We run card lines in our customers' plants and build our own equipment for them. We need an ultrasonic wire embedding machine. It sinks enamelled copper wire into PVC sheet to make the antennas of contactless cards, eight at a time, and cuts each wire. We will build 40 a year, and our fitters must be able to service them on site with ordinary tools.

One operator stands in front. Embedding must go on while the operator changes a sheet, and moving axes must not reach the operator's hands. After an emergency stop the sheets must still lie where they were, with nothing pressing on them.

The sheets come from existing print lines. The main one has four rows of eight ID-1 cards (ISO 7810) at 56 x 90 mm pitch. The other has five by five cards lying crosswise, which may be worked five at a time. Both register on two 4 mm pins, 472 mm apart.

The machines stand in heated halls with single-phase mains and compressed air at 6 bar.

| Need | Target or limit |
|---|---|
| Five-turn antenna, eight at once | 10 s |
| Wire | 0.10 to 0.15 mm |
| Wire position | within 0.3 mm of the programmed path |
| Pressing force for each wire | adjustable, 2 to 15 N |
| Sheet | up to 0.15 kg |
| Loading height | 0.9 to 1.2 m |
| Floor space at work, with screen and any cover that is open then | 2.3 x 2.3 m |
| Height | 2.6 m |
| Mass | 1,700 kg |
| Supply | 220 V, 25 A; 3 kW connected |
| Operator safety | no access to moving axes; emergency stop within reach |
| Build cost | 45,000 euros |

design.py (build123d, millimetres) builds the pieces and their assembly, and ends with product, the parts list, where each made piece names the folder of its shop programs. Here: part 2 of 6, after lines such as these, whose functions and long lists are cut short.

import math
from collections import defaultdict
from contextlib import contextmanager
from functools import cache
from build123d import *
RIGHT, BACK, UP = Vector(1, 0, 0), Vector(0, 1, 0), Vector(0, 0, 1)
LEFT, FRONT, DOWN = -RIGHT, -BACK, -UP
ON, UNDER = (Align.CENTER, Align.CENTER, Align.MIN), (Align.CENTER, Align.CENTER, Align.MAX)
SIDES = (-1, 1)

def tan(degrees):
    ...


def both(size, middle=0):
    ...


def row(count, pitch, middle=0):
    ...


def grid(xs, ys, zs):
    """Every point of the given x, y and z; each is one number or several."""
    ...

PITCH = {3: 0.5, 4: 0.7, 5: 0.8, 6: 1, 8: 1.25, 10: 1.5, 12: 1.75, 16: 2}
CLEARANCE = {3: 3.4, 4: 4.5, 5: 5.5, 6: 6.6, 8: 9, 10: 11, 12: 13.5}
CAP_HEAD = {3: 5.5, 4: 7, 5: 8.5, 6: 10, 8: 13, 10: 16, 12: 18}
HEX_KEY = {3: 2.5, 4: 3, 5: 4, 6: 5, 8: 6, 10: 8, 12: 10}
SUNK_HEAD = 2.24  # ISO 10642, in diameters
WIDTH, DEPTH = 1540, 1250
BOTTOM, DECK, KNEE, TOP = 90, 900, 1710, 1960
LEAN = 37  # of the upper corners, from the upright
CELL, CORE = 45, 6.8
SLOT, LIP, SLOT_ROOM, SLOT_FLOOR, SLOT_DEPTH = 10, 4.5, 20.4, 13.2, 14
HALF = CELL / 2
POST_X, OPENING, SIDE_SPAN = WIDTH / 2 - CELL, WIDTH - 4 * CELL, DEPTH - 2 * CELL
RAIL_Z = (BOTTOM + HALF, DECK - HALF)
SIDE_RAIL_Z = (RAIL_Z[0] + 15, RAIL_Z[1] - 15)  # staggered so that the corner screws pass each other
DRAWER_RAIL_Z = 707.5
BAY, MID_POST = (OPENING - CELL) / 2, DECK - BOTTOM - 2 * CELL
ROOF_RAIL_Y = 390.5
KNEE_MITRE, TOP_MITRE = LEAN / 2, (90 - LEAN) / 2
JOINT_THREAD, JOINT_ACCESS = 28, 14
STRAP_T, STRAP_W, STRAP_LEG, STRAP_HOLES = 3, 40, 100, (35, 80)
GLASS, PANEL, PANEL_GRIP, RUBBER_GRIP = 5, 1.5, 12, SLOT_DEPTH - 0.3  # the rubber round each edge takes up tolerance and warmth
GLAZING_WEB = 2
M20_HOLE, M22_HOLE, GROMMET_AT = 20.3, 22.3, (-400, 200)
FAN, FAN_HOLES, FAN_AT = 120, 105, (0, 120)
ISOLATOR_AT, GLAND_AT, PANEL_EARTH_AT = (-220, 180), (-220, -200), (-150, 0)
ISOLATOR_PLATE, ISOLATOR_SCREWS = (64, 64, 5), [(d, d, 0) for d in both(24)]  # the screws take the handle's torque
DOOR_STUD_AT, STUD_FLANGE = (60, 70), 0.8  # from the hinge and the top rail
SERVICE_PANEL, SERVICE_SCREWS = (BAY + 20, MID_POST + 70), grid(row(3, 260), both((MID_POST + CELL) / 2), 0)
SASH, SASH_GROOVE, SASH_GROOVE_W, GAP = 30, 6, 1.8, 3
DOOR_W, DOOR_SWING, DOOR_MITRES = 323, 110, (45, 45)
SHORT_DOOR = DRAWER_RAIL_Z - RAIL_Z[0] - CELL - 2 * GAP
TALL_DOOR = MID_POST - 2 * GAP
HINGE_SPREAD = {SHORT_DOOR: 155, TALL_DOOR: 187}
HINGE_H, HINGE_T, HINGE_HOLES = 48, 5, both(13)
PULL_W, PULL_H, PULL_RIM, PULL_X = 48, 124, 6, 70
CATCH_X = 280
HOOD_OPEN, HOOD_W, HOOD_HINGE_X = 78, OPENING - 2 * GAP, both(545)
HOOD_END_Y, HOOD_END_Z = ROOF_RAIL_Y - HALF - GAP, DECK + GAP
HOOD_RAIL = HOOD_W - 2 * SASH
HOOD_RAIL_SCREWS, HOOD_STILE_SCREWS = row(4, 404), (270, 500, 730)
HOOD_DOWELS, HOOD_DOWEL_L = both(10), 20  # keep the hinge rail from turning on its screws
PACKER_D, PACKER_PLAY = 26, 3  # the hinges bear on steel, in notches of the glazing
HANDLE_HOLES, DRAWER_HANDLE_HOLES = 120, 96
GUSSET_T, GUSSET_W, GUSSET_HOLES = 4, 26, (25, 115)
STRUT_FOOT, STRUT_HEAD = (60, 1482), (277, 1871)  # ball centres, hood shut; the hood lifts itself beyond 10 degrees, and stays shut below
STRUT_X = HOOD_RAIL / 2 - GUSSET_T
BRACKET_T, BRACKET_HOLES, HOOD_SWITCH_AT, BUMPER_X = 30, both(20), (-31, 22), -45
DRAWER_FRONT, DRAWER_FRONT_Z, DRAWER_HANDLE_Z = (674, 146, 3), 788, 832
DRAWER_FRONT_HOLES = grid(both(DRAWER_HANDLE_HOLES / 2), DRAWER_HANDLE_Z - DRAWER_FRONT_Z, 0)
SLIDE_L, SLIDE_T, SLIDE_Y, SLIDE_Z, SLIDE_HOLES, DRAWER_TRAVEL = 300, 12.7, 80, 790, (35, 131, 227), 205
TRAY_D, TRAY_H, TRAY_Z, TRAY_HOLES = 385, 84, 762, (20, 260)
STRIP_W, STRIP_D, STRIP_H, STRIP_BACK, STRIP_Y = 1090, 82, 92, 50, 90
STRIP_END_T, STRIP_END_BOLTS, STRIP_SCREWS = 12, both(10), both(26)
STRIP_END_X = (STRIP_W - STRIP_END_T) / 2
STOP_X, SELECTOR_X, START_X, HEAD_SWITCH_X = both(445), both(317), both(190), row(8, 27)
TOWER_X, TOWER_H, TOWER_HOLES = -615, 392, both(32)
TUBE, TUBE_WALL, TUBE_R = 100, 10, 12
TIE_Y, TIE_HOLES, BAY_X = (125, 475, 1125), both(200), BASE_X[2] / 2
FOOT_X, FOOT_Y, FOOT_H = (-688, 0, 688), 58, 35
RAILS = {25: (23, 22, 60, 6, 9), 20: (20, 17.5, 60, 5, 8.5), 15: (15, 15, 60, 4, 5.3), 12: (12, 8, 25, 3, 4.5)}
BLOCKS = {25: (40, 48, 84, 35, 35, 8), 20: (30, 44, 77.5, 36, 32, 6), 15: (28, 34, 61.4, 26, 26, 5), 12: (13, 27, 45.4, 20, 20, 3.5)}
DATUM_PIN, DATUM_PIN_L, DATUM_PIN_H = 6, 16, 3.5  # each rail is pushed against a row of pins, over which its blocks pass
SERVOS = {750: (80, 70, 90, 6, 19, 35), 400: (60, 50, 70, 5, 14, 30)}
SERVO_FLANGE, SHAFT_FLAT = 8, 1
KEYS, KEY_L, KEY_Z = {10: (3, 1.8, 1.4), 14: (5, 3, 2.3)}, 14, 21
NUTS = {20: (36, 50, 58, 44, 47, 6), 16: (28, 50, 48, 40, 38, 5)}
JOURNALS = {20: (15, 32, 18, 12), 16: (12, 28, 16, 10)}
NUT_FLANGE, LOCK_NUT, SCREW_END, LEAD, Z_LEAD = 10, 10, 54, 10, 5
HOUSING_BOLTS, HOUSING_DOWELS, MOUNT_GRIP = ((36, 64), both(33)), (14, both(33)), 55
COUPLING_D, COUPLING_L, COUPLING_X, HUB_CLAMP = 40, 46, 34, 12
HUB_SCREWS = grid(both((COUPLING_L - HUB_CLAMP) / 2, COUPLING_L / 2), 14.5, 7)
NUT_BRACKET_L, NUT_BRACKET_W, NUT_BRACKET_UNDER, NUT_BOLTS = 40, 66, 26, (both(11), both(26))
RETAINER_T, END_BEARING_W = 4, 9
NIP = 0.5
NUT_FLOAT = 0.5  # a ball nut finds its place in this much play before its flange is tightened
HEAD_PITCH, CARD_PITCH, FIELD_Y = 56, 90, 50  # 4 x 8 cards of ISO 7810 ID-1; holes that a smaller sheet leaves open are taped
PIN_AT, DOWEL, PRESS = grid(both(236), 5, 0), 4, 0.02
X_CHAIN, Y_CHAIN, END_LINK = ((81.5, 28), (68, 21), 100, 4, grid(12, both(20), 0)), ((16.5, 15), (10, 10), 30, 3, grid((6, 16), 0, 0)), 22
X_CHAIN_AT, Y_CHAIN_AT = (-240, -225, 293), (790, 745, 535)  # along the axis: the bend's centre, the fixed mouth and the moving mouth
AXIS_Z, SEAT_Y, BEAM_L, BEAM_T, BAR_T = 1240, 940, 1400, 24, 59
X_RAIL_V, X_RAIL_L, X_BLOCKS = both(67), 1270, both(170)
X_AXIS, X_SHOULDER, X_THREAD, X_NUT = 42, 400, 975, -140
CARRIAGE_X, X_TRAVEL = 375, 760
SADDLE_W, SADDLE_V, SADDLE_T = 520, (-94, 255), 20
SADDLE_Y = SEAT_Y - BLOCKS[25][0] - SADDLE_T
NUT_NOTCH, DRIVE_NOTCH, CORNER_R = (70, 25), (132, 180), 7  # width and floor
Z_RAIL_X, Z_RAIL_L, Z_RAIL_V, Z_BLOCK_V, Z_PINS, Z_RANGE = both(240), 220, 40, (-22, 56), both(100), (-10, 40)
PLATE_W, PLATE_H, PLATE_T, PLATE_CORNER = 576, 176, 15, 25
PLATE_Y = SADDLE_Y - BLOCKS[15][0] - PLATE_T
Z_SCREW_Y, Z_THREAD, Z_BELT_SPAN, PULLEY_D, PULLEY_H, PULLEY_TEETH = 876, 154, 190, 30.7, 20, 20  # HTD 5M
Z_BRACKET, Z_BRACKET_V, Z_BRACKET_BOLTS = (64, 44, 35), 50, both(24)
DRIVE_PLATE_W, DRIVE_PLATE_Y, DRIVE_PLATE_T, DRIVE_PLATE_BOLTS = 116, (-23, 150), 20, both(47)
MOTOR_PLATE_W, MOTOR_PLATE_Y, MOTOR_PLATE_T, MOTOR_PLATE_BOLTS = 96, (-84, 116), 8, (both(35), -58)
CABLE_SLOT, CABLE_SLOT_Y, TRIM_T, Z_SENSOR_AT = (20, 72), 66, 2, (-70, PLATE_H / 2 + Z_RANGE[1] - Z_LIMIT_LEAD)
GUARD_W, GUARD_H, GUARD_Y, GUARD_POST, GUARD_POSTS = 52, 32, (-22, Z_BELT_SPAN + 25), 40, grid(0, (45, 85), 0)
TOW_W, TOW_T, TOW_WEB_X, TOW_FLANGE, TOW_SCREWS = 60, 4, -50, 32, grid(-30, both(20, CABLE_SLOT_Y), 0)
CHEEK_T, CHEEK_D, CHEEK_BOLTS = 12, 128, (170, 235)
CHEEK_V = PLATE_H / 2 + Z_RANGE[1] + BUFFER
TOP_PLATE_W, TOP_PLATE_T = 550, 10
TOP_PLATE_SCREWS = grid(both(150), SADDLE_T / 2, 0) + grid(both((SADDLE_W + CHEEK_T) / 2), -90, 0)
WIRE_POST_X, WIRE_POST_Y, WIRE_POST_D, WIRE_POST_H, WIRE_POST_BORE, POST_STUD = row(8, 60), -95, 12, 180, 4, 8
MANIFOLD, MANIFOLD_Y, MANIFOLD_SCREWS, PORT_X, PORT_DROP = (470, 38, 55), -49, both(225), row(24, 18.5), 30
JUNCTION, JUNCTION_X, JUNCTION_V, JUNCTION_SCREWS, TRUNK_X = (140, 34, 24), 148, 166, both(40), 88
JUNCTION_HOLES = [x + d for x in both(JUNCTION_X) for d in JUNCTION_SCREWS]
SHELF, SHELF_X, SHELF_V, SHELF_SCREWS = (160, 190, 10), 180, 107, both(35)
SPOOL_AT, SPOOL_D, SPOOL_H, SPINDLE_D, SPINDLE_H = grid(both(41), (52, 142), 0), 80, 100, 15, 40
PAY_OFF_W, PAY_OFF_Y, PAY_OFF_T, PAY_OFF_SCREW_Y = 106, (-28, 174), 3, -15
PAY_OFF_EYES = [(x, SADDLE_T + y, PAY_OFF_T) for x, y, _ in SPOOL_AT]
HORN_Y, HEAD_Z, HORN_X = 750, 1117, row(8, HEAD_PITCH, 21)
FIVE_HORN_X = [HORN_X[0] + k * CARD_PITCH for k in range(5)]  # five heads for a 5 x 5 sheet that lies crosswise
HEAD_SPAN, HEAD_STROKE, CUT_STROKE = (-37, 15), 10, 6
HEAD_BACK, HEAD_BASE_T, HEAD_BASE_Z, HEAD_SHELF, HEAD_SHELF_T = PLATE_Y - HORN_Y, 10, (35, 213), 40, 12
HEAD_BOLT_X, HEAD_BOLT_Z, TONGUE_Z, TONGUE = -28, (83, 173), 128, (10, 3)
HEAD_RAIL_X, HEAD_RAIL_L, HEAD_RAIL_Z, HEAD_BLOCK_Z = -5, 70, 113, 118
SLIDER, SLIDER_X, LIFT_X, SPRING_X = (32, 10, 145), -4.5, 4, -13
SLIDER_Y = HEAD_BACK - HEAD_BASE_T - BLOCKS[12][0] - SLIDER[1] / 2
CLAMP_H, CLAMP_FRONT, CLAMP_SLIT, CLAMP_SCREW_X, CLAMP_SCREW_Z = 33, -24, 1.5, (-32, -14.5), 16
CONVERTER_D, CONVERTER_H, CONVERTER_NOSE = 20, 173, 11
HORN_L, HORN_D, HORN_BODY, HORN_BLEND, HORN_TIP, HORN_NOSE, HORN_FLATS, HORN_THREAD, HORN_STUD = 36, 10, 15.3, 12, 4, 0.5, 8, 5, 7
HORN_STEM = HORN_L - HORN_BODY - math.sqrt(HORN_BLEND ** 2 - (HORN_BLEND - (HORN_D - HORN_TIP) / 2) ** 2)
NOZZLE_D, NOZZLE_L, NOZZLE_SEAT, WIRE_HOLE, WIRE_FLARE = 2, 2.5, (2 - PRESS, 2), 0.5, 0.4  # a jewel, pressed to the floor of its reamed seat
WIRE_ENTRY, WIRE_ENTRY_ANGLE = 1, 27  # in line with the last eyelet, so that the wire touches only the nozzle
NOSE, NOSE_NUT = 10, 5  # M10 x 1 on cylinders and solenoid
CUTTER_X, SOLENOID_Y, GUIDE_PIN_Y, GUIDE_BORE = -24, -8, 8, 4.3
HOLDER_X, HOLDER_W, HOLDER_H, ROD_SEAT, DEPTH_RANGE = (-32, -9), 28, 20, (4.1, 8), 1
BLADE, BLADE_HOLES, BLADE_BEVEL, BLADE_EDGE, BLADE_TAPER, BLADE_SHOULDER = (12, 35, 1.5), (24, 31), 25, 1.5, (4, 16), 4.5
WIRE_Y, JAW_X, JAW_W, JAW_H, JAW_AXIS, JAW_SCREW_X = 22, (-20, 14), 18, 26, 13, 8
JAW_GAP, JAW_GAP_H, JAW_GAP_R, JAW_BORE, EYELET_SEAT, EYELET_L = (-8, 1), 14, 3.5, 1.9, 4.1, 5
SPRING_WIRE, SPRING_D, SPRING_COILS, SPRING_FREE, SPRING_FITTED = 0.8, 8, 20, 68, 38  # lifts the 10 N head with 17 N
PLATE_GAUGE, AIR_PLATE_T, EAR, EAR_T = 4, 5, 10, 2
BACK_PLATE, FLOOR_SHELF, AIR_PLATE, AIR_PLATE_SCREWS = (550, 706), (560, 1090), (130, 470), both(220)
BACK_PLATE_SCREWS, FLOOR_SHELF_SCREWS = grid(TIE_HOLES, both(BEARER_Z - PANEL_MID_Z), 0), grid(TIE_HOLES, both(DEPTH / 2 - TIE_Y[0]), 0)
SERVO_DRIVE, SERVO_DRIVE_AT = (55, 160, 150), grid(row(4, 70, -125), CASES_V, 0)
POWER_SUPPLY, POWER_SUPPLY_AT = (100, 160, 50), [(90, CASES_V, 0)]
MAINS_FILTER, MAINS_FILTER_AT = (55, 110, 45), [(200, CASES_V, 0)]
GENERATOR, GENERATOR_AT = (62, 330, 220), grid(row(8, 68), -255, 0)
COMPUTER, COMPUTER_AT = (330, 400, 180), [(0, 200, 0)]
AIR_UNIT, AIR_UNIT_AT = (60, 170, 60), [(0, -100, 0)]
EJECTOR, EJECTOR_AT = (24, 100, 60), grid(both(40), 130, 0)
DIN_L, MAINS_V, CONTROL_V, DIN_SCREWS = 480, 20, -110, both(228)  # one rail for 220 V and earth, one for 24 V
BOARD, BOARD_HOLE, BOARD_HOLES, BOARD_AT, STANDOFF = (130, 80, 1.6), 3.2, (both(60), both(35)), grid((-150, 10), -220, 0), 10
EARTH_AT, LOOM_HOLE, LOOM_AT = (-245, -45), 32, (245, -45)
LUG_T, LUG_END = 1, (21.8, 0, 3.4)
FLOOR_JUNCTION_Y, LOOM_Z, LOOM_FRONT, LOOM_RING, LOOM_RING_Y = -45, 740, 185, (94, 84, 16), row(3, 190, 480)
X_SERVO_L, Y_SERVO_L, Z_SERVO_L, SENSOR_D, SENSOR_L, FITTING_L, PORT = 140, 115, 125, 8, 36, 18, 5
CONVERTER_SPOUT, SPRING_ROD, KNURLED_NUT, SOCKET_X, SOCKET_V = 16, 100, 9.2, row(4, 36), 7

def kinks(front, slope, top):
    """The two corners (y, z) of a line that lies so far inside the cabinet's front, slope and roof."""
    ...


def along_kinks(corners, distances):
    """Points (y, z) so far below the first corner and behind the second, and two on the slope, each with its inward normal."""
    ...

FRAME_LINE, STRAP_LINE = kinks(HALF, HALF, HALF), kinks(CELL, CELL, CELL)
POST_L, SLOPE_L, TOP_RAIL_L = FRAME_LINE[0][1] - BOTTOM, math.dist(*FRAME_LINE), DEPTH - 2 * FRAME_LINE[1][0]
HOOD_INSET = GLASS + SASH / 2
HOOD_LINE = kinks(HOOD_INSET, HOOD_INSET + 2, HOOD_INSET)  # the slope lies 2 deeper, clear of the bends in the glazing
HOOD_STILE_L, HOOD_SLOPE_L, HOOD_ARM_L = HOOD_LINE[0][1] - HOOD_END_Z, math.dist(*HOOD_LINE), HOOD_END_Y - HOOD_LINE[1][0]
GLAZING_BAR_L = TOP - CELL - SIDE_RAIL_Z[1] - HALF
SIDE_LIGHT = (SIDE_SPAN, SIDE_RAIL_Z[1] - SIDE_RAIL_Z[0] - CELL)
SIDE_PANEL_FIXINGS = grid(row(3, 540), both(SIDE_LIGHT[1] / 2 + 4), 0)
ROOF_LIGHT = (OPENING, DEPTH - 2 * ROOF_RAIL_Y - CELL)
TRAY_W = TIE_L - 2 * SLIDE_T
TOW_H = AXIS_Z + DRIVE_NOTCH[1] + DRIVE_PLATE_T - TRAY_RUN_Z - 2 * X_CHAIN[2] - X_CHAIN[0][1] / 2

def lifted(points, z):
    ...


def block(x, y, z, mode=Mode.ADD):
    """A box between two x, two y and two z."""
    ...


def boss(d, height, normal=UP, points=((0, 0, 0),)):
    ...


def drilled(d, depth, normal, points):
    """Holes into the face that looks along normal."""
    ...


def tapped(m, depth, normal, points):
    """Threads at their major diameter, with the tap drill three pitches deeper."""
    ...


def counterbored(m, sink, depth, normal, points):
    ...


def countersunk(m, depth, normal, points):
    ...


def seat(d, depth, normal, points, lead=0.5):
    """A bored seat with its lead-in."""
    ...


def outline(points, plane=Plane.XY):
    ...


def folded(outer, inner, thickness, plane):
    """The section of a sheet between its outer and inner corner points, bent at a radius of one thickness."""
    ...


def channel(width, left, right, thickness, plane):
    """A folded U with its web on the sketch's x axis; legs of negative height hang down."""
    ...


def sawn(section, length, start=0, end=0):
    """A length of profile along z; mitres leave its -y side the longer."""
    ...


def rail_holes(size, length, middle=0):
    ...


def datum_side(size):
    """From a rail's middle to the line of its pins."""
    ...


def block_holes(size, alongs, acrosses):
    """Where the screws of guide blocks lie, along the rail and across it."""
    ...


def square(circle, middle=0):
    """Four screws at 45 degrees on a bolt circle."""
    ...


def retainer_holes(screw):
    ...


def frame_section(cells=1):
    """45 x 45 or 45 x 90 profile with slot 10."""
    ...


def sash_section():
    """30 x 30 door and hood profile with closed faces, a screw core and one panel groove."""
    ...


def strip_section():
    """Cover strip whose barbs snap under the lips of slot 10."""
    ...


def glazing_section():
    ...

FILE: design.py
# ---------------------------------------------------------------- carriage

def make_saddle():
    with BuildPart() as saddle:
        with BuildSketch() as plan:
            with Locations((0, sum(SADDLE_V) / 2)):
                Rectangle(SADDLE_W, SADDLE_V[1] - SADDLE_V[0])
            for width, floor in (NUT_NOTCH, DRIVE_NOTCH):
                with Locations((0, floor)):
                    RectangleRounded(width, SADDLE_V[1], CORNER_R, align=(Align.CENTER, Align.MIN), mode=Mode.SUBTRACT)
        extrude(plan.sketch, -SADDLE_T)
        counterbored(6, 7, SADDLE_T, UP, grid(*block_holes(25, X_BLOCKS, X_RAIL_V), 0) + grid([X_NUT + x for x in NUT_BOLTS[0]], NUT_BOLTS[1], 0))
        counterbored(4, 5, SADDLE_T, UP, grid([x + d for x in both(SHELF_X) for d in SHELF_SCREWS], SHELF_V, 0))
        tapped(4, 13, UP, grid(Z_RAIL_X, rail_holes(15, Z_RAIL_L, Z_RAIL_V), 0) + grid(JUNCTION_HOLES, JUNCTION_V, 0))
        drilled(13, SADDLE_T, UP, grid(both(TRUNK_X), JUNCTION_V, 0))
        drilled(DATUM_PIN - PRESS, SADDLE_T, UP, grid([x + datum_side(15) for x in Z_RAIL_X], [Z_RAIL_V + v for v in Z_PINS], 0))
        drilled(SENSOR_D, SADDLE_T, UP, [(*Z_SENSOR_AT, 0)])  # M8 x 1
        tapped(6, 15, BACK, grid(DRIVE_PLATE_BOLTS, DRIVE_NOTCH[1], -SADDLE_T / 2))
        tapped(5, 14, BACK, [(x, SADDLE_V[1], -y) for x, y, _ in TOP_PLATE_SCREWS if y > 0])
        tapped(4, 12, BACK, [(Z_BRACKET_BOLTS[1] - 4, NUT_NOTCH[1], -SADDLE_T / 2)])
        for s in SIDES:
            tapped(5, 15, RIGHT * s, grid(s * SADDLE_W / 2, CHEEK_BOLTS, -SADDLE_T / 2))
    return saddle.part


def make_head_plate():
    along, across = block_holes(15, Z_BLOCK_V, Z_RAIL_X)
    with BuildPart() as plate:
        with BuildSketch() as plan:
            Rectangle(PLATE_W, PLATE_H)
            chamfer(plan.vertices().group_by(Axis.Y)[0], PLATE_CORNER)
        extrude(amount=-PLATE_T)
        with BuildSketch():  # the slot that keeps the heads level while they are set to their pitch
            with Locations((sum(HORN_X) / len(HORN_X) + sum(HEAD_SPAN) / 2, HEAD_Z + TONGUE_Z - AXIS_Z)):
                SlotCenterToCenter(len(HORN_X) * HEAD_PITCH + 4, TONGUE[0])
        extrude(amount=-TONGUE[1] - 0.5, mode=Mode.SUBTRACT)
        counterbored(4, 7.5, PLATE_T, UP, grid(across, along, 0))
        counterbored(6, 7, PLATE_T, UP, grid(Z_BRACKET_BOLTS, Z_BRACKET_V + Z_BRACKET[2] / 2, 0))
        drilled(5, PLATE_T, UP, grid([x + HEAD_BOLT_X for x in HORN_X + FIVE_HORN_X[1:]], [HEAD_Z + z - AXIS_Z for z in HEAD_BOLT_Z], 0))
    return plate.part


def make_z_nut_bracket():
    width, depth, height = Z_BRACKET
    front = PLATE_Y + PLATE_T - Z_SCREW_Y
    with BuildPart() as bracket:
        block(both(width / 2), (front, front + depth), (-height, 0))
        seat(NUTS[16][0] + NUT_FLOAT, height, UP, [(0, 0, 0)])
        tapped(5, 12, UP, grid(square(NUTS[16][4]), square(NUTS[16][4]), 0))
        tapped(6, 14, FRONT, grid(Z_BRACKET_BOLTS, front, -height / 2))
    return bracket.part


def make_z_drive_plate():
    bearing, pair = JOURNALS[16][1:3]
    with BuildPart() as plate:
        block(both(DRIVE_PLATE_W / 2), DRIVE_PLATE_Y, (-DRIVE_PLATE_T, 0))
        seat(bearing, pair - NIP, UP, [(0, 0, 0)])
        drilled(bearing - 5, DRIVE_PLATE_T, UP, [(0, 0, 0)])
        tapped(4, 10, UP, grid(retainer_holes(16), retainer_holes(16), 0) + GUARD_POSTS)
        counterbored(6, 7, DRIVE_PLATE_T, UP, grid(DRIVE_PLATE_BOLTS, SADDLE_Y + SADDLE_T / 2 - Z_SCREW_Y, 0))
        drilled(6, DRIVE_PLATE_T, UP, grid(MOTOR_PLATE_BOLTS[0], Z_BELT_SPAN + MOTOR_PLATE_BOLTS[1], 0))
    return plate.part


def make_z_motor_plate():
    pilot, circle = SERVOS[400][1:3]
    with BuildPart() as plate:
        with BuildSketch():
            with Locations((0, sum(MOTOR_PLATE_Y) / 2)):
                RectangleRounded(MOTOR_PLATE_W, MOTOR_PLATE_Y[1] - MOTOR_PLATE_Y[0], 6)
            Circle(pilot / 2 + 0.2, mode=Mode.SUBTRACT)
            with Locations(*grid(*MOTOR_PLATE_BOLTS, 0)):  # slots that tension the belt
                SlotCenterToCenter(8, CLEARANCE[6], rotation=90, mode=Mode.SUBTRACT)
            with Locations((0, CABLE_SLOT_Y)):
                RectangleRounded(*CABLE_SLOT, 4, mode=Mode.SUBTRACT)
        extrude(amount=MOTOR_PLATE_T)
        drilled(5, MOTOR_PLATE_T, UP, grid(square(circle), square(circle), MOTOR_PLATE_T) + lifted(TOW_SCREWS, MOTOR_PLATE_T))
    return plate.part


def make_belt_guard():
    """Open in front, where the valve manifold closes it."""
    (front, back), relief = GUARD_Y, 2 * PANEL + 1
    with BuildPart() as guard:
        extrude(channel(GUARD_W, -GUARD_H, -GUARD_H, PANEL, Plane.XZ.offset(-front)), back - front - relief, dir=BACK)
        outer, inner = ([(front, -t), (back - t, -t), (back - t, -GUARD_H)] for t in (0, PANEL))
        extrude(folded(outer, inner, PANEL, Plane.YZ), GUARD_W / 2 - relief, both=True)
        drilled(CLEARANCE[4], PANEL, UP, GUARD_POSTS)
    return guard.part


def make_tow_arm():
    """Hangs under the Z motor plate and pulls the drag chain's moving end."""
    plane = Plane.XZ.offset(-CABLE_SLOT_Y)
    with BuildPart() as arm:
        for s, z in ((1, 0), (-1, -TOW_H)):
            outer, inner = ([(TOW_WEB_X + s * TOW_FLANGE, z - s * t), (x := TOW_WEB_X + s * (t - TOW_T / 2), z - s * t), (x, -TOW_H / 2)] for t in (0, TOW_T))
            extrude(folded(outer, inner, TOW_T, plane), TOW_W / 2, both=True)
        drilled(CLEARANCE[5], TOW_T, UP, TOW_SCREWS)
        drilled(4, TOW_T, DOWN, [(X_CHAIN_AT[2] - CARRIAGE_X + u, CABLE_SLOT_Y + v, -TOW_H) for u, v, _ in X_CHAIN[4]])
    return arm.part


def make_cheek():
    with BuildPart() as cheek:
        block(both(CHEEK_T / 2), (SADDLE_T - CHEEK_D, SADDLE_T), (CHEEK_V, SADDLE_V[1]))
        drilled(CLEARANCE[5], CHEEK_T, RIGHT, grid(CHEEK_T / 2, SADDLE_T / 2, CHEEK_BOLTS))
        tapped(5, 14, UP, [(0, TOP_PLATE_SCREWS[-1][1], SADDLE_V[1])])
        tapped(4, 12, DOWN, [(0, PLATE_Y + PLATE_T / 2 - SADDLE_Y, CHEEK_V)])
    return cheek.part


def make_top_plate():
    with BuildPart() as plate:
        block(both(TOP_PLATE_W / 2), (SADDLE_T - CHEEK_D, SADDLE_T), (-TOP_PLATE_T, 0))
        counterbored(5, 5, TOP_PLATE_T, UP, TOP_PLATE_SCREWS + grid(MANIFOLD_SCREWS, MANIFOLD_Y, 0))
        drilled(POST_STUD, TOP_PLATE_T, UP, grid(WIRE_POST_X, WIRE_POST_Y, 0))
        drilled(5, TOP_PLATE_T, UP, grid([x + d for x in both(SHELF_X) for d in SHELF_SCREWS], PAY_OFF_SCREW_Y, 0))
    return plate.part


def make_payoff_plate():
    """Holds an eyelet over each spool's axis, so that the wire comes off over the flange without turning the spool."""
    with BuildPart() as plate:
        block(both(PAY_OFF_W / 2), PAY_OFF_Y, (0, PAY_OFF_T))
        fillet(plate.edges().filter_by(Axis.Z), 10)
        drilled(EYELET_SEAT, PAY_OFF_T, UP, PAY_OFF_EYES)
        drilled(CLEARANCE[5], PAY_OFF_T, DOWN, grid(SHELF_SCREWS, PAY_OFF_SCREW_Y, 0))
    return plate.part


def stud_profile(m, length):
    """A threaded end below z = 0 as (r, z), from its tip to the shoulder, with chamfer and relief."""
    root, relief = m / 2 - 0.7 * PITCH[m], math.ceil(3 * PITCH[m]) / 2
    return [(root, -length), (m / 2, m / 2 - root - length), (m / 2, -relief), (root, -relief), (root, 0)]


def make_wire_post():
    r, bore = WIRE_POST_D / 2, WIRE_POST_BORE / 2
    with BuildPart() as post:
        revolve(outline([(bore, -TOP_PLATE_T), *stud_profile(POST_STUD, TOP_PLATE_T), (r, 0), (r, WIRE_POST_H - 1), (r - 1, WIRE_POST_H), (bore, WIRE_POST_H)], Plane.XZ), Axis.Z)
    return post.part


def make_spool_shelf():
    width, depth, thickness = SHELF
    with BuildPart() as shelf:
        block(both(width / 2), (0, depth), (-thickness, 0))
        drilled(POST_STUD, thickness, UP, SPOOL_AT)
        tapped(4, 12, FRONT, grid(SHELF_SCREWS, 0, -thickness / 2))
    return shelf.part


def make_spool_spindle():
    r, height = SPINDLE_D / 2, SPINDLE_H
    with BuildPart() as spindle:
        revolve(outline([(0, -SHELF[2]), *stud_profile(POST_STUD, SHELF[2]), (r, 0), (r, height - 1), (r - 1, height), (0, height)], Plane.XZ), Axis.Z)
    return spindle.part


# ---------------------------------------------------------------- embedding head

def make_head_base():
    face, top = HEAD_BACK - HEAD_BASE_T, HEAD_BASE_Z[1]
    with BuildPart() as base:
        block(HEAD_SPAN, (face, HEAD_BACK), HEAD_BASE_Z)
        block(HEAD_SPAN, (HEAD_BACK - HEAD_SHELF, HEAD_BACK), (top - HEAD_SHELF_T, top))
        block(HEAD_SPAN, (HEAD_BACK, HEAD_BACK + TONGUE[1]), both(TONGUE[0] / 2 - 0.075, TONGUE_Z))
        with BuildSketch(Plane.XZ.offset(-face)):
            with Locations(*grid(HEAD_BOLT_X, HEAD_BOLT_Z, 0)):
                SlotCenterToCenter(4, CLEARANCE[5])
        extrude(amount=-HEAD_BASE_T, mode=Mode.SUBTRACT)
        drilled(3, HEAD_BASE_T, FRONT, grid(HEAD_RAIL_X, face, rail_holes(12, HEAD_RAIL_L, HEAD_RAIL_Z)))
        drilled(CLEARANCE[NOSE], HEAD_SHELF_T, UP, [(LIFT_X, SLIDER_Y, top)])  # the cylinder lines up with the slider before its nut is tightened
        drilled(CLEARANCE[4] + 0.3, HEAD_SHELF_T, UP, [(SPRING_X, SLIDER_Y, top)])
        tapped(4, 10, FRONT, [(HEAD_BOLT_X, HEAD_BACK - HEAD_SHELF, top - HEAD_SHELF_T / 2)])
    return base.part


def make_head_slider():
    width, thickness, height = SLIDER
    along, across = block_holes(12, [HEAD_BLOCK_Z - CLAMP_H], [HEAD_RAIL_X])
    with BuildPart() as slider:
        block(both(width / 2, SLIDER_X), both(thickness / 2), (0, height))
        counterbored(3, 3, thickness, FRONT, grid(across, -thickness / 2, along))
        tapped(4, 12, UP, grid((SPRING_X, LIFT_X), 0, height))
        tapped(4, 12, DOWN, grid((SPRING_X, LIFT_X), 0, 0))
    return slider.part


def make_converter_clamp():
    """Slit to the left, so that its screws are reached from the front with the neighbours in place."""
    with BuildPart() as clamp:
        block(HEAD_SPAN, (CLAMP_FRONT, SLIDER_Y + SLIDER[1] / 2), (0, CLAMP_H))
        chamfer(clamp.edges().filter_by(Axis.Z).group_by(Axis.Y)[0], 1.5)
        seat(CONVERTER_D, CLAMP_H, UP, [(0, 0, CLAMP_H)])
        drilled(CLEARANCE[4], -CLAMP_FRONT, FRONT, grid(CLAMP_SCREW_X, CLAMP_FRONT, CLAMP_SCREW_Z))
        tapped(4, 13, FRONT, grid(CLAMP_SCREW_X, 0, CLAMP_SCREW_Z))
        block((HEAD_SPAN[0], 0), both(CLAMP_SLIT / 2), (0, CLAMP_H), Mode.SUBTRACT)
        drilled(NOSE, 14, UP, [(CUTTER_X, SOLENOID_Y, CLAMP_H)])
        drilled(NOSE - 1, CLAMP_H, UP, [(CUTTER_X, SOLENOID_Y, CLAMP_H)])
        drilled(GUIDE_BORE, CLAMP_H, UP, [(CUTTER_X, GUIDE_PIN_Y, CLAMP_H)])
        drilled(EYELET_SEAT, CLAMP_H, UP, [(0, WIRE_Y, CLAMP_H)])
        tapped(3, 10, UP, grid(JAW_SCREW_X, both(4.5, WIRE_Y), CLAMP_H))
        counterbored(4, 8, CLAMP_H, DOWN, grid((SPRING_X, LIFT_X), SLIDER_Y, 0))
    return clamp.part


def make_horn():
    tip, body, neck = HORN_TIP / 2, HORN_D / 2, HORN_L - HORN_BODY
    stud = [(r, HORN_L - z) for r, z in stud_profile(HORN_THREAD, HORN_STUD)[::-1]]
    entry = Vector(0, tan(WIRE_ENTRY_ANGLE), 1).normalized()
    with BuildPart() as horn:
        with BuildSketch(Plane.XZ):
            with BuildLine():
                Line((0, 0), (tip - HORN_NOSE, 0))
                RadiusArc((tip - HORN_NOSE, 0), (tip, HORN_NOSE), -HORN_NOSE)
                Line((tip, HORN_NOSE), (tip, HORN_STEM))
                RadiusArc((tip, HORN_STEM), (body, neck), HORN_BLEND)
                Polyline((body, neck), (body, HORN_L), *stud, (0, HORN_L + HORN_STUD), (0, 0))
            make_face()
        revolve(axis=Axis.Z)
        for s in SIDES:
            block((s * HORN_FLATS / 2, s * HORN_D), both(HORN_D), (HORN_L - 5, HORN_L), Mode.SUBTRACT)
        drilled(*NOZZLE_SEAT, DOWN, [(0, 0, 0)])
        drilled(WIRE_ENTRY, 6.5, entry, [Vector(0, 0, NOZZLE_SEAT[1]) + entry * 6])
    return horn.part


def make_blade_holder():
    """The blade butts against a shoulder, and the solenoid's rod against the screw that sets the depth."""
    left, right = HOLDER_X
    with BuildPart() as holder:
        extrude(outline([(left, 0), (left, 6 - HOLDER_H), (left + 6, -HOLDER_H), (right, -HOLDER_H), (right, 0)], Plane.XZ), HOLDER_W / 2, both=True)
        block((right, right + BLADE[2]), both(HOLDER_W / 2), (-BLADE_SHOULDER, 0))
        drilled(ROD_SEAT[0], ROD_SEAT[1] + DEPTH_RANGE, UP, [(CUTTER_X, SOLENOID_Y, 0)])
        drilled(3, HOLDER_H, UP, [(CUTTER_X, SOLENOID_Y, 0)])
        drilled(3, HOLDER_W / 2 + SOLENOID_Y, FRONT, [(CUTTER_X, -HOLDER_W / 2, -ROD_SEAT[1] / 2)])  # one set screw frees the holder for a blade change
        drilled(DOWEL - PRESS, HOLDER_H, UP, [(CUTTER_X, GUIDE_PIN_Y, 0)])
        tapped(3, 8, RIGHT, grid(right, 0, [z - BLADE[1] - BLADE_SHOULDER for z in BLADE_HOLES]))
    return holder.part


def make_cutter_blade():
    width, length, thickness = BLADE
    half = [(BLADE_EDGE / 2, 0), (BLADE_EDGE / 2, BLADE_TAPER[0]), (width / 2, BLADE_TAPER[1]), (width / 2, length)]
    with BuildPart() as blade:
        extrude(outline(half + [(-x, y) for x, y in half[::-1]]), thickness, dir=UP)
        split(bisect_by=Plane((0, 0, 0), z_dir=(0, -tan(BLADE_BEVEL), 1)), keep=Keep.BOTTOM)
        drilled(CLEARANCE[3], thickness, UP, grid(0, BLADE_HOLES, thickness))
    return blade.part


def make_wire_clamp_jaw():
    """The wire runs straight down through a window, whose right wall is the anvil."""
    with BuildPart() as jaw:
        block(JAW_X, both(JAW_W / 2), (0, JAW_H))
        with BuildSketch(Plane.XZ):
            with Locations((sum(JAW_GAP) / 2, JAW_AXIS)):
                RectangleRounded(JAW_GAP[1] - JAW_GAP[0], JAW_GAP_H, JAW_GAP_R)
        extrude(amount=JAW_W, both=True, mode=Mode.SUBTRACT)
        drilled(NOSE, JAW_GAP[0] - JAW_X[0] + 1, LEFT, [(JAW_X[0], 0, JAW_AXIS)])
        drilled(JAW_BORE, JAW_H, UP, [(0, 0, JAW_H)])
        drilled(EYELET_SEAT, EYELET_L + 0.2, UP, [(0, 0, JAW_H)])
        drilled(CLEARANCE[3], JAW_H, UP, grid(JAW_SCREW_X, both(4.5), JAW_H))
    return jaw.part


def make_lift_spring():
    with BuildPart() as spring:
        boss(SPRING_D, SPRING_FITTED)
        drilled(SPRING_D - 2 * SPRING_WIRE, SPRING_FITTED, DOWN, [(0, 0, 0)])
    return spring.part


# ---------------------------------------------------------------- cabinet

def joint_holes(through, normal, points):
    """For M8 screws whose heads pass the lips and bear on the slot's floor."""
    drilled(CLEARANCE[8], through, normal, points)
    drilled(JOINT_ACCESS, LIP + 1, normal, points)


def tapped_ends(m, depth, length, proud=0):
    drilled(m, depth + proud, DOWN, [(0, 0, -proud)])
    drilled(m, depth + proud, UP, [(0, 0, length + proud)])


def corner_post(side):
    with BuildPart() as post:
        sawn(frame_section(2), POST_L, end=KNEE_MITRE)
        heights = (*RAIL_Z, DRAWER_RAIL_Z) if side < 0 else RAIL_Z
        joint_holes(2 * CELL, RIGHT * side, grid(side * CELL, 0, [z - BOTTOM for z in heights]))
        joint_holes(CELL, FRONT, grid(side * HALF, -HALF, [z - BOTTOM for z in SIDE_RAIL_Z]))
    return post.part


def make_left_post():
    return corner_post(-1)


def make_right_post():
    return corner_post(1)


def make_sloped_post():
    with BuildPart() as post:
        sawn(frame_section(2), SLOPE_L, KNEE_MITRE, TOP_MITRE)
    return post.part


def make_top_side_rail():
    with BuildPart() as rail:
        sawn(frame_section(2), TOP_RAIL_L, TOP_MITRE, TOP_MITRE)
        joint_holes(2 * CELL, LEFT, grid(-CELL, 0, both(DEPTH / 2 - ROOF_RAIL_Y, TOP_RAIL_L / 2)))
    return rail.part


def frame_rail(length, holes=()):
    """45 x 45 with its core tapped M8 at both ends; cross holes are measured from its middle."""
    with BuildPart() as rail:
        extrude(frame_section(), length)
        tapped_ends(8, JOINT_THREAD, length)
        if holes:
            joint_holes(CELL, BACK, grid(0, HALF, [length / 2 + z for z in holes]))
    return rail.part


def make_side_rail():
    return frame_rail(SIDE_SPAN)


def make_roof_rail():
    return frame_rail(OPENING)


def make_long_rail():
    return frame_rail(OPENING, [0])


def make_middle_post():
    return frame_rail(MID_POST, [DRAWER_RAIL_Z - sum(RAIL_Z) / 2])


def make_drawer_rail():
    return frame_rail(BAY)


def make_slot_strip(length):
    with BuildPart() as strip:
        extrude(strip_section(), length, dir=UP)
    return strip.part


def kinked_line(inset, bottom, back, origin):
    """From a height on the front, over the slope, to a place on the roof, measured from origin."""
    knee, top = kinks(inset, inset, inset)
    return [(y - origin[0], z - origin[1]) for y, z in ((knee[0], bottom), knee, top, (back, top[1]))]


def make_corner_strap():
    knee, top = STRAP_LINE
    outer, inner = (kinked_line(inset, knee[1] - STRAP_LEG, top[0] + STRAP_LEG, knee) for inset in (CELL, CELL + STRAP_T))
    with BuildPart() as strap:
        extrude(folded(outer, inner, STRAP_T, Plane.YZ), STRAP_W / 2, both=True)
        for (y, z), inward in along_kinks(STRAP_LINE, STRAP_HOLES):
            drilled(CLEARANCE[5], STRAP_T + 2, -inward, [Vector(0, y - knee[0], z - knee[1]) - inward])
    return strap.part


def side_window(grip):
    """Half the outline of the side glazing, from the middle of its sill, reaching grip into the slots."""
    sill = SIDE_RAIL_Z[1] + HALF
    return kinked_line(CELL - grip, sill - grip, DEPTH / 2, (DEPTH / 2, sill))[:3]


def make_side_pane():
    edge, corners = -GLAZING_WEB / 2 - 0.5, side_window(PANEL_GRIP)
    with BuildPart() as pane:
        extrude(outline([*corners, (edge, corners[-1][1]), (edge, corners[0][1])]), GLASS, dir=DOWN)
    return pane.part


def make_glazing_bar():
    with BuildPart() as bar:
        extrude(glazing_section(), GLAZING_BAR_L)
    return bar.part


def gripped(light, grip=PANEL_GRIP):
    return [size + 2 * grip for size in light]


def infill(light, thickness):
    Box(*gripped(light), thickness, align=UNDER)


def vents(middle, columns, rows, length):
    with BuildSketch() as slots:
        with Locations(*grid(row(columns, length + 8, middle[0]), row(rows, 10, middle[1]), 0)):
            SlotOverall(length, 5)
    return slots.sketch


def make_roof_pane():
    with BuildPart() as pane:
        infill(ROOF_LIGHT, GLASS)
        drilled(9, GLASS, UP, [(TOWER_X, 25 - ROOF_LIGHT[1] / 2, 0)])  # the signal tower's lead
    return pane.part


def make_side_panel():
    with BuildPart() as panel:
        infill(SIDE_LIGHT, PANEL)
        extrude(vents((0, -180), 3, 6, 90), -PANEL, mode=Mode.SUBTRACT)
        drilled(M20_HOLE, PANEL, UP, [(*GROMMET_AT, 0)])
        drilled(CLEARANCE[4], PANEL, UP, [(*PANEL_EARTH_AT, 0), *SIDE_PANEL_FIXINGS])
    return panel.part


def rear_panel():
    with BuildPart() as panel:
        Box(*SERVICE_PANEL, PANEL, align=UNDER)
        fillet(panel.edges().filter_by(Axis.Z), 4)
        extrude(vents(FAN_AT, 1, 9, 94), -PANEL, mode=Mode.SUBTRACT)
        drilled(CLEARANCE[4], PANEL, UP, grid(both(FAN_HOLES / 2, FAN_AT[0]), both(FAN_HOLES / 2, FAN_AT[1]), 0) + [(*PANEL_EARTH_AT, 0)])
        drilled(CLEARANCE[5], PANEL, UP, SERVICE_SCREWS)
    return panel.part


def make_service_panel():
    """Comes off for the computer, the air filter and the ejectors."""
    return rear_panel()


def make_inlet_panel():
    """Comes off for the mains cord and the isolator's terminals."""
    with BuildPart() as panel:
        add(rear_panel())
        drilled(M22_HOLE, PANEL, UP, [(*ISOLATOR_AT, 0)])
        drilled(CLEARANCE[4], PANEL, UP, [Vector(ISOLATOR_AT) + p for p in ISOLATOR_SCREWS])
        drilled(M20_HOLE, PANEL, UP, [(*GLAND_AT, 0)])
    return panel.part

def make_door_rail():
    with BuildPart() as rail:
        sawn(sash_section(), DOOR_W - SASH, *DOOR_MITRES)
        countersunk(6, SASH, FRONT, grid(0, -SASH / 2, (0, DOOR_W - SASH)))
        tapped(4, 9, LEFT, grid(-SASH / 2, 0, both(CATCH_X - (DOOR_W + GAP) / 2, (DOOR_W - SASH) / 2)))
    return rail.part


def door_stile(height, hinged):
    with BuildPart() as stile:
        sawn(sash_section(), height - SASH, *DOOR_MITRES)
        tapped_ends(6, 20, height - SASH, proud=4)
        if hinged:
            drilled(5, SASH / 2, RIGHT, grid(SASH / 2, 0, [z + d for z in both(HINGE_SPREAD[height], (height - SASH) / 2) for d in HINGE_HOLES]))
    return stile.part


def make_short_hinge_stile():
    return door_stile(SHORT_DOOR, True)


def make_short_stile():
    return door_stile(SHORT_DOOR, False)


def make_tall_hinge_stile():
    return door_stile(TALL_DOOR, True)


def make_tall_stile():
    return door_stile(TALL_DOOR, False)


def door_panel(height):
    margin = 2 * (SASH - SASH_GROOVE) + 1
    with BuildPart() as panel:
        with BuildSketch():
            Rectangle(DOOR_W - margin, height - margin)
            with Locations((PULL_X, 0)):
                Rectangle(PULL_W - 2 * PULL_RIM + 4.5, PULL_H - 2 * PULL_RIM + 4.5, mode=Mode.SUBTRACT)
        extrude(amount=-PANEL)
    return panel.part


def make_short_door_panel():
    return door_panel(SHORT_DOOR)


def make_tall_door_panel():
    return door_panel(TALL_DOOR)


def hood_side(length, start, end, gusset, rail=None, glazing=(), dowels=()):
    """A side member of the hood, drilled through so that it serves on the left and on the right."""
    with BuildPart() as member:
        sawn(sash_section(), length, start, end)
        drilled(5, SASH, RIGHT, grid(SASH / 2, 0, gusset))
        for s in SIDES if rail else ():
            countersunk(6, SASH, RIGHT * s, [(s * SASH / 2, 0, rail)])
        if dowels:
            drilled(DOWEL, SASH, RIGHT, grid(SASH / 2, 0, [rail + d for d in dowels]))
        if glazing:
            drilled(5, SASH / 2, FRONT, grid(0, -SASH / 2, glazing))
    return member.part


def make_hood_stile():
    return hood_side(HOOD_STILE_L, 0, KNEE_MITRE, [HOOD_STILE_L - d for d in GUSSET_HOLES], SASH / 2, HOOD_STILE_SCREWS)


def make_hood_slope():
    return hood_side(HOOD_SLOPE_L, KNEE_MITRE, TOP_MITRE, [HOOD_SLOPE_L * f for f in (0.2, 0.8)])


def make_hood_arm():
    return hood_side(HOOD_ARM_L, TOP_MITRE, 0, GUSSET_HOLES, HOOD_ARM_L - SASH / 2, dowels=HOOD_DOWELS)


def hood_rail(holes, dowels=()):
    with BuildPart() as rail:
        extrude(sash_section(), HOOD_RAIL)
        tapped_ends(6, 20, HOOD_RAIL)
        drilled(5, SASH / 2, FRONT, grid(0, -SASH / 2, [HOOD_RAIL / 2 + x for x in (*HOOD_RAIL_SCREWS, *holes)]))
        for normal, z in ((DOWN, 0), (UP, HOOD_RAIL)) if dowels else ():
            drilled(DOWEL - PRESS, HOOD_DOWEL_L / 2 + 2, normal, grid(dowels, 0, z))
    return rail.part


def make_hood_handle_rail():
    return hood_rail(both(HANDLE_HOLES / 2))


def make_hood_hinge_rail():
    return hood_rail([x + d for x in HOOD_HINGE_X for d in HINGE_HOLES], HOOD_DOWELS)


def make_hinge_packer():
    with BuildPart() as packer:
        block((-SASH / 2, PACKER_D - SASH / 2), both(HINGE_H / 2), (-GLASS, 0))
        fillet(packer.edges().filter_by(Axis.Z), 2)
        drilled(CLEARANCE[5], GLASS, UP, grid(0, HINGE_HOLES, 0))
    return packer.part


def make_hood_glazing():
    outer, inner = (kinked_line(inset, HOOD_END_Z, HOOD_END_Y, (0, HOOD_END_Z)) for inset in (0, GLASS))
    with BuildPart() as glazing:
        extrude(folded(outer, inner, GLASS, Plane.YZ), HOOD_W / 2, both=True)
        drilled(6.5, GLASS, FRONT, grid([*HOOD_RAIL_SCREWS, *both(HANDLE_HOLES / 2)], 0, SASH / 2) + grid(both((HOOD_W - SASH) / 2), 0, HOOD_STILE_SCREWS))
        drilled(6.5, GLASS, UP, grid(HOOD_RAIL_SCREWS, HOOD_END_Y - SASH / 2, TOP - HOOD_END_Z))
        with BuildSketch(Plane.XY.offset(TOP - HOOD_END_Z)):
            with Locations(*grid(HOOD_HINGE_X, HOOD_END_Y, 0)):
                RectangleRounded(HINGE_H + 2 * PACKER_PLAY, 2 * (PACKER_D + PACKER_PLAY), GLASS)
        extrude(amount=-GLASS, mode=Mode.SUBTRACT)
    return glazing.part


def gusset_screws():
    return [(y - STRUT_HEAD[0], z - STRUT_HEAD[1], GUSSET_T / 2) for (y, z), _ in along_kinks(HOOD_LINE, GUSSET_HOLES)]


def make_hood_gusset():
    """Joins the three side members and reaches down to the gas strut; its origin is the strut's stud."""
    ends = (HOOD_LINE[0][1] - GUSSET_HOLES[1] - 15, HOOD_END_Y - SASH - 3, STRUT_HEAD)
    outer, inner = (kinked_line(HOOD_INSET + 1 + s * GUSSET_W / 2, *ends) for s in SIDES)
    heel = (inner[1][0] - (12 + inner[1][1]) * tan(LEAN), -12)
    with BuildPart() as gusset:
        extrude(outline([*outer, inner[3], (12, -12), heel, *inner[1::-1]]), GUSSET_T / 2, both=True)
        fillet(gusset.edges().filter_by(Axis.Z), 5)
        drilled(CLEARANCE[6], GUSSET_T, UP, [(0, 0, GUSSET_T / 2)])
        drilled(CLEARANCE[5], GUSSET_T, UP, gusset_screws())
    return gusset.part


def make_strut_bracket():
    nose = STRUT_X - (POST_X - HALF)
    with BuildPart() as bracket:
        with BuildSketch() as plan:
            with Locations((-11, 0)):
                Rectangle(58, 66)
            Rectangle(-nose, 18, align=(Align.MAX, Align.CENTER))
            fillet(plan.vertices().group_by(Axis.X)[1].sort_by(Axis.Y)[1:3], CORNER_R)
        extrude(amount=BRACKET_T)
        counterbored(5, 11, BRACKET_T, UP, grid(0, BRACKET_HOLES, BRACKET_T))
        drilled(SENSOR_D, BRACKET_T, UP, [(*HOOD_SWITCH_AT, BRACKET_T)])  # M8 x 1
        drilled(CLEARANCE[8], BRACKET_T / 2, UP, [(*HOOD_SWITCH_AT, BRACKET_T)])
        tapped(6, 15, LEFT, [(nose, 0, BRACKET_T / 2)])
    return bracket.part


def make_drawer_tray():
    relief = 2 * PANEL + 1
    with BuildPart() as tray:
        extrude(channel(TRAY_W, TRAY_H - 30, TRAY_H - 30, PANEL, Plane.XZ), TRAY_D / 2 - relief, both=True)
        extrude(channel(TRAY_D, TRAY_H, TRAY_H - 30, PANEL, Plane.YZ), TRAY_W / 2 - relief, both=True)
        for s in SIDES:
            drilled(CLEARANCE[4], PANEL, RIGHT * s, grid(s * TRAY_W / 2, [SLIDE_Y + y - TRAY_D / 2 for y in TRAY_HOLES], SLIDE_Z - TRAY_Z))
        drilled(CLEARANCE[4], PANEL, FRONT, grid(both(DRAWER_HANDLE_HOLES / 2, BAY_X - (BAY + CELL) / 2), -TRAY_D / 2, DRAWER_HANDLE_Z - TRAY_Z))
    return tray.part


def make_drawer_front():
    with BuildPart() as front:
        Box(*DRAWER_FRONT, align=ON)
        fillet(front.edges().filter_by(Axis.Z), 2)
        drilled(CLEARANCE[4], DRAWER_FRONT[2], DOWN, DRAWER_FRONT_HOLES)
    return front.part


def make_control_strip():
    with BuildPart() as strip:
        extrude(channel(STRIP_D, -STRIP_H, -STRIP_BACK, PANEL, Plane.YZ), STRIP_W / 2, both=True)
        drilled(M22_HOLE, PANEL, UP, grid([*STOP_X, *SELECTOR_X, *START_X], 0, 0))  # IEC 60947-5-1, 22 mm
        drilled(12.2, PANEL, UP, grid(HEAD_SWITCH_X, 0, 0))
        drilled(CLEARANCE[4], PANEL, UP, grid(both(STRIP_END_X), STRIP_SCREWS, 0))
    return strip.part


def make_strip_end():
    height = STRIP_H - PANEL
    with BuildPart() as end:
        Box(STRIP_END_T, STRIP_D - 2 * PANEL - 0.6, height, align=ON)
        chamfer(end.edges().filter_by(Axis.X).group_by(Axis.Z)[-1], 2)
        counterbored(5, height - MOUNT_GRIP, height, UP, grid(0, STRIP_END_BOLTS, height))
        tapped(4, 10, UP, grid(0, STRIP_SCREWS, height))
    return end.part


# ---------------------------------------------------------------- electrical bay

def ear_holes(case, places):
    return [(x, y + d, z) for x, y, z in places for d in both(case[1] / 2 + EAR)]


def board_holes():
    return [(x + u, y + v, 0) for x, y, _ in BOARD_AT for u, v, _ in grid(*BOARD_HOLES, 0)]


def make_back_plate():
    with BuildPart() as plate:
        Box(*BACK_PLATE, PLATE_GAUGE, align=UNDER)
        drilled(CLEARANCE[6], PLATE_GAUGE, UP, BACK_PLATE_SCREWS)
        drilled(4, PLATE_GAUGE, UP, ear_holes(SERVO_DRIVE, SERVO_DRIVE_AT) + ear_holes(POWER_SUPPLY, POWER_SUPPLY_AT) + ear_holes(MAINS_FILTER, MAINS_FILTER_AT)
                + grid(DIN_SCREWS, (MAINS_V, CONTROL_V), 0) + [(*EARTH_AT, 0)])
        drilled(3, PLATE_GAUGE, UP, board_holes())
        drilled(LOOM_HOLE, PLATE_GAUGE, UP, [(*LOOM_AT, 0)])
    return plate.part


def make_air_plate():
    with BuildPart() as plate:
        Box(*AIR_PLATE, AIR_PLATE_T, align=UNDER)
        drilled(CLEARANCE[6], AIR_PLATE_T, UP, grid(0, AIR_PLATE_SCREWS, 0))
        drilled(4, AIR_PLATE_T, UP, ear_holes(AIR_UNIT, AIR_UNIT_AT) + ear_holes(EJECTOR, EJECTOR_AT))
    return plate.part


def make_floor_shelf():
    with BuildPart() as shelf:
        Box(*FLOOR_SHELF, PLATE_GAUGE, align=UNDER)
        drilled(CLEARANCE[6], PLATE_GAUGE, UP, FLOOR_SHELF_SCREWS)
        drilled(4, PLATE_GAUGE, UP, ear_holes(GENERATOR, GENERATOR_AT) + ear_holes(COMPUTER, COMPUTER_AT) + grid(JUNCTION_HOLES, FLOOR_JUNCTION_Y, 0))
        with BuildSketch():  # air for the generators
            with Locations(*[(x, y - 60) for x, y, _ in GENERATOR_AT]):
                SlotOverall(160, 10, rotation=90)
        extrude(amount=-PLATE_GAUGE, mode=Mode.SUBTRACT)
    return shelf.part


def make_output_board():
    with BuildPart() as board:
        Box(*BOARD, align=ON)
        drilled(BOARD_HOLE, BOARD[2], DOWN, grid(*BOARD_HOLES, 0))
    return board.part


# ---------------------------------------------------------------- bought: fasteners

def hexagon(flats, z, height, mode=Mode.ADD):
    with BuildSketch(Plane.XY.offset(z)) as sketch:
        RegularPolygon(flats / 2, 6, major_radius=False)
    extrude(sketch.sketch, height, mode=mode)


def make_cap_screw(m, length):
    with BuildPart() as screw:
        boss(m, length, DOWN)
        boss(CAP_HEAD[m], m)
        hexagon(HEX_KEY[m], m, -0.55 * m, Mode.SUBTRACT)
    return screw.part


def make_button_screw(m, length):
    with BuildPart() as screw:
        with BuildSketch(Plane.XZ):
            with BuildLine():
                Polyline((0.42 * m, 0.55 * m), (0, 0.55 * m), (0, -length), (m / 2, -length), (m / 2, 0), (0.95 * m, 0), (0.95 * m, 0.08 * m))
                RadiusArc((0.95 * m, 0.08 * m), (0.42 * m, 0.55 * m), -m)
            make_face()
        revolve(axis=Axis.Z)
        hexagon(0.6 * m, 0.55 * m, -0.35 * m, Mode.SUBTRACT)
    return screw.part


def make_sunk_screw(m, length):
    with BuildPart() as screw:
        boss(m, length, DOWN)
        Cone(m / 2, SUNK_HEAD * m / 2, (SUNK_HEAD - 1) * m / 2, align=UNDER)
        hexagon(0.6 * m, 0, -0.4 * m, Mode.SUBTRACT)
    return screw.part


def make_set_screw(m, length):
    with BuildPart() as screw:
        boss(m, length, DOWN)
        chamfer(screw.edges().sort_by(Axis.Z)[0], 0.6)
        hexagon(m / 2, 0, -0.6 * m, Mode.SUBTRACT)
    return screw.part


def make_nut(m, flats, height):
    with BuildPart() as nut:
        hexagon(flats, 0, height)
        drilled(m, height, DOWN, [(0, 0, 0)])
    return nut.part


def make_knurled_nut():
    with BuildPart() as nut:
        boss(8, KNURLED_NUT)
        boss(16, 4, DOWN, [(0, 0, KNURLED_NUT)])
        drilled(4, KNURLED_NUT, DOWN, [(0, 0, 0)])
    return nut.part


def make_spring_rod():
    with BuildPart() as rod:
        boss(4, SPRING_ROD, DOWN)
    return rod.part


def make_dowel(d, length):
    with BuildPart() as pin:
        boss(d, length)
        chamfer(pin.edges().filter_by(GeomType.CIRCLE), d / 10)
    return pin.part


def make_hammer_nut(m):
    with BuildPart() as nut:
        for length, height in ((19.5, -4), (15, -6), (9.8, 2.5)):
            with BuildSketch() as plan:  # two corners are round, so that it turns a quarter and stops
                Rectangle(9.8, length)
                fillet([v for v in plan.vertices() if v.X * v.Y > 0], 4.8)
            extrude(amount=height)
        Cylinder(m / 2, 20, mode=Mode.SUBTRACT)
    return nut.part


def make_standoff(m, height):
    with BuildPart() as standoff:
        hexagon(CAP_HEAD[m], 0, height)
        boss(m, 2 * m, DOWN)
        drilled(m, 7, UP, [(0, 0, height)])
    return standoff.part


def make_earth_screw():
    with BuildPart() as screw:
        boss(4, 8, DOWN)
        boss(8, 0.5)  # toothed washer
        boss(7, 3.5)
        hexagon(3, 3.5, -2, Mode.SUBTRACT)
    return screw.part


def make_earth_stud():
    with BuildPart() as stud:
        boss(5.5, STUD_FLANGE)
        boss(4, 10)
    return stud.part


def make_earth_lug():
    with BuildPart() as lug:
        boss(9.5, LUG_T)
        block((0, 12), both(2.4), (0, LUG_T))
        boss(6.7, 13.5, LEFT, [LUG_END])
        drilled(4.3, LUG_T, DOWN, [(0, 0, 0)])
    return lug.part


def make_tube_plug():
    bore = TUBE - 2 * TUBE_WALL
    with BuildPart() as plug:
        with BuildSketch():
            RectangleRounded(TUBE, TUBE, TUBE_R)
        extrude(amount=3)
        with BuildSketch():
            RectangleRounded(bore, bore, 4)
            Rectangle(bore - 6, bore - 6, mode=Mode.SUBTRACT)
        extrude(amount=-20)
    return plug.part


def make_levelling_foot():
    with BuildPart() as foot:
        revolve(outline([(0, 0), (40, 0), (40, 14), (16, FOOT_H - 9), (0, FOOT_H - 9)], Plane.XZ), Axis.Z)
        fillet(foot.edges().filter_by(GeomType.CIRCLE).sort_by(Axis.Z)[1], 5)
        hexagon(24, FOOT_H, -9)
        boss(16, 80, UP, [(0, 0, FOOT_H)])
    return foot.part


# ---------------------------------------------------------------- bought: motion

def rail_section(size, play=0):
    w, h = RAILS[size][0] / 2 + play, RAILS[size][1]
    waist = w - 0.12 * RAILS[size][0]
    half = [(w, 0), (w, 0.45 * h), (waist, 0.58 * h), (waist, 0.68 * h), (w, 0.8 * h), (w, h + play)]
    return outline(half + [(-y, z) for y, z in half[::-1]], Plane.YZ)


def make_rail(size, length):
    _, height, _, screw, sink = RAILS[size]
    with BuildPart() as rail:
        extrude(rail_section(size), length / 2, both=True)
        counterbored(screw, sink, height, UP, grid(rail_holes(size, length), 0, height))
    return rail.part


def make_guide_block(size):
    top, width, length, _, _, depth = BLOCKS[size]
    with BuildPart() as guide:
        block(both(0.35 * length), both(width / 2), (top / 6, top))
        block(both(length / 2), both(width / 2 - 0.5), (top / 6, top - 1))  # end caps with wipers
        extrude(rail_section(size, 0.04), length, both=True, mode=Mode.SUBTRACT)
        drilled(RAILS[size][3], depth, UP, grid(*block_holes(size, [0], [0]), top))
    return guide.part


def make_key(shaft):
    """Along z, in the -x side of a shaft round the origin."""
    width, sunk, _ = KEYS[shaft]
    with BuildPart() as key:
        with BuildSketch(Plane((sunk - shaft / 2, 0, 0), UP, LEFT)):
            SlotOverall(KEY_L, width)
        extrude(amount=width)
    return key.part


def keyseat(shaft, middle, along, side):
    width, sunk, _ = KEYS[shaft]
    with BuildSketch(Plane(along * middle + side * (shaft / 2 - sunk), along, side)) as slot:
        SlotOverall(KEY_L, width)
    extrude(slot.sketch, width, mode=Mode.SUBTRACT)


def make_ball_screw(d, thread, floating=True, keyed=False):
    journal, _, pair, end = JOURNALS[d]
    with BuildPart() as screw:
        boss(d, thread, LEFT)
        boss(journal, pair + LOCK_NUT + 2, RIGHT)
        boss(end, SCREW_END, RIGHT)
        if floating:
            boss(journal, thread + END_BEARING_W, LEFT)
            boss(journal - 0.7, thread + END_BEARING_W + 2, LEFT)  # circlip groove
            boss(journal, 3, LEFT, [(-thread - END_BEARING_W - 1.1, 0, 0)])
        ends = screw.edges().filter_by(GeomType.CIRCLE).sort_by(Axis.X)
        chamfer([ends[0], ends[-1]], 0.5)
        if keyed:
            block((SCREW_END - 22, SCREW_END), both(end), (end / 2 - SHAFT_FLAT, end), Mode.SUBTRACT)
            keyseat(end, KEY_Z + pair - NIP, RIGHT, DOWN)
    return screw.part


def make_ball_nut(d):
    body, length, flange, flats, circle, screw = NUTS[d]
    with BuildPart() as nut:
        boss(flange, NUT_FLANGE, LEFT)
        block(both(flange), both(flange), both(flats / 2), Mode.INTERSECT)
        boss(body - 0.02, length - NUT_FLANGE, RIGHT)
        drilled(d, length, LEFT, [(-NUT_FLANGE, 0, 0)])
        drilled(CLEARANCE[screw], NUT_FLANGE, LEFT, grid(-NUT_FLANGE, square(circle), square(circle)))
    return nut.part


def make_bearing_ring(bore, outside, width, inner):
    face, r = (bore / 2, (bore + outside) / 4 - 1) if inner else (outside / 2, (bore + outside) / 4 + 1)
    crest, play = (bore + outside) / 4 + 2, 0 if inner else 0.03
    ridge = [(r, 2 - play), (crest + play, 2 - play), (crest + play, width - 2 + play), (r, width - 2 + play)]
    with BuildPart() as ring:
        revolve(outline([(face, 0), (r, 0), *ridge, (r, width), (face, width)], Plane.XZ), Axis.Z)
    return ring.part


def make_plain_ring(bore, outside, width):
    with BuildPart() as ring:
        boss(outside, width)
        drilled(bore, width, DOWN, [(0, 0, 0)])
    return ring.part


def make_lock_nut(m):
    with BuildPart() as nut:
        boss(m + 5, LOCK_NUT)
        hexagon(m + 6, 2, LOCK_NUT - 2)
        drilled(m, LOCK_NUT, DOWN, [(0, 0, 0)])
    return nut.part


def make_circlip():
    with BuildPart() as clip:
        boss(19.5, 1)
        drilled(JOURNALS[20][0] - 0.7, 1, DOWN, [(0, 0, 0)])
        block((0, 12), both(1), (0, 1), Mode.SUBTRACT)
    return clip.part


def make_coupling(watts):
    """Each hub is slit, and a screw across the slit clamps it on its shaft."""
    with BuildPart() as coupling:
        boss(COUPLING_D - 6, COUPLING_L, RIGHT)  # disc pack
        boss(COUPLING_D, 20, RIGHT, grid((0, COUPLING_L - 20), 0, 0))
        seat(JOURNALS[20][3], COUPLING_L, LEFT, [(0, 0, 0)])
        seat(SERVOS[watts][4], COUPLING_L / 2 + 1, RIGHT, [(COUPLING_L, 0, 0)])
        for s, (x, y, z) in zip(SIDES, HUB_SCREWS):
            block(both(HUB_CLAMP / 2, x), (0, COUPLING_D), both(CLAMP_SLIT / 2), Mode.SUBTRACT)
            block(both(0.5, x - s * HUB_CLAMP / 2), both(COUPLING_D), (-CLAMP_SLIT / 2, COUPLING_D), Mode.SUBTRACT)
            counterbored(4, COUPLING_D / 2 - z, COUPLING_D / 2, UP, [(x, y, COUPLING_D / 2)])
            drilled(4, COUPLING_D / 2, UP, [(x, y, 0)])
    return coupling.part


def servo_plugs(watts, length):
    """The power and the encoder socket."""
    return [(SERVOS[watts][0] / 2 + 6, 10, 45 - length), (SERVOS[watts][0] / 2 + 6, -10, 15 - length)]


def make_servo_case(watts, length):
    flange, pilot, circle, screw, shaft, _ = SERVOS[watts]
    with BuildPart() as case:
        with BuildSketch():
            RectangleRounded(flange, flange, 3)
        extrude(amount=-SERVO_FLANGE)
        with BuildSketch() as stator:
            Rectangle(flange, flange)
            chamfer(stator.vertices(), 0.32 * flange)
        extrude(amount=30 - length)
        with BuildSketch():  # encoder cap
            add(offset(stator.sketch, -1, mode=Mode.PRIVATE, kind=Kind.INTERSECTION))
        extrude(amount=-length)
        boss(pilot - 0.02, 3)
        with Locations(*[(x - 1, y, z) for x, y, z in servo_plugs(watts, length)]):
            Box(14, 14, 20)
        drilled(CLEARANCE[screw], SERVO_FLANGE, UP, grid(square(circle), square(circle), 0))
        drilled(shaft + 0.06, length - 5, UP, [(0, 0, 3)])
        drilled(flange / 2 + 1, length - 55, UP, [(0, 0, -15)])
    return case.part
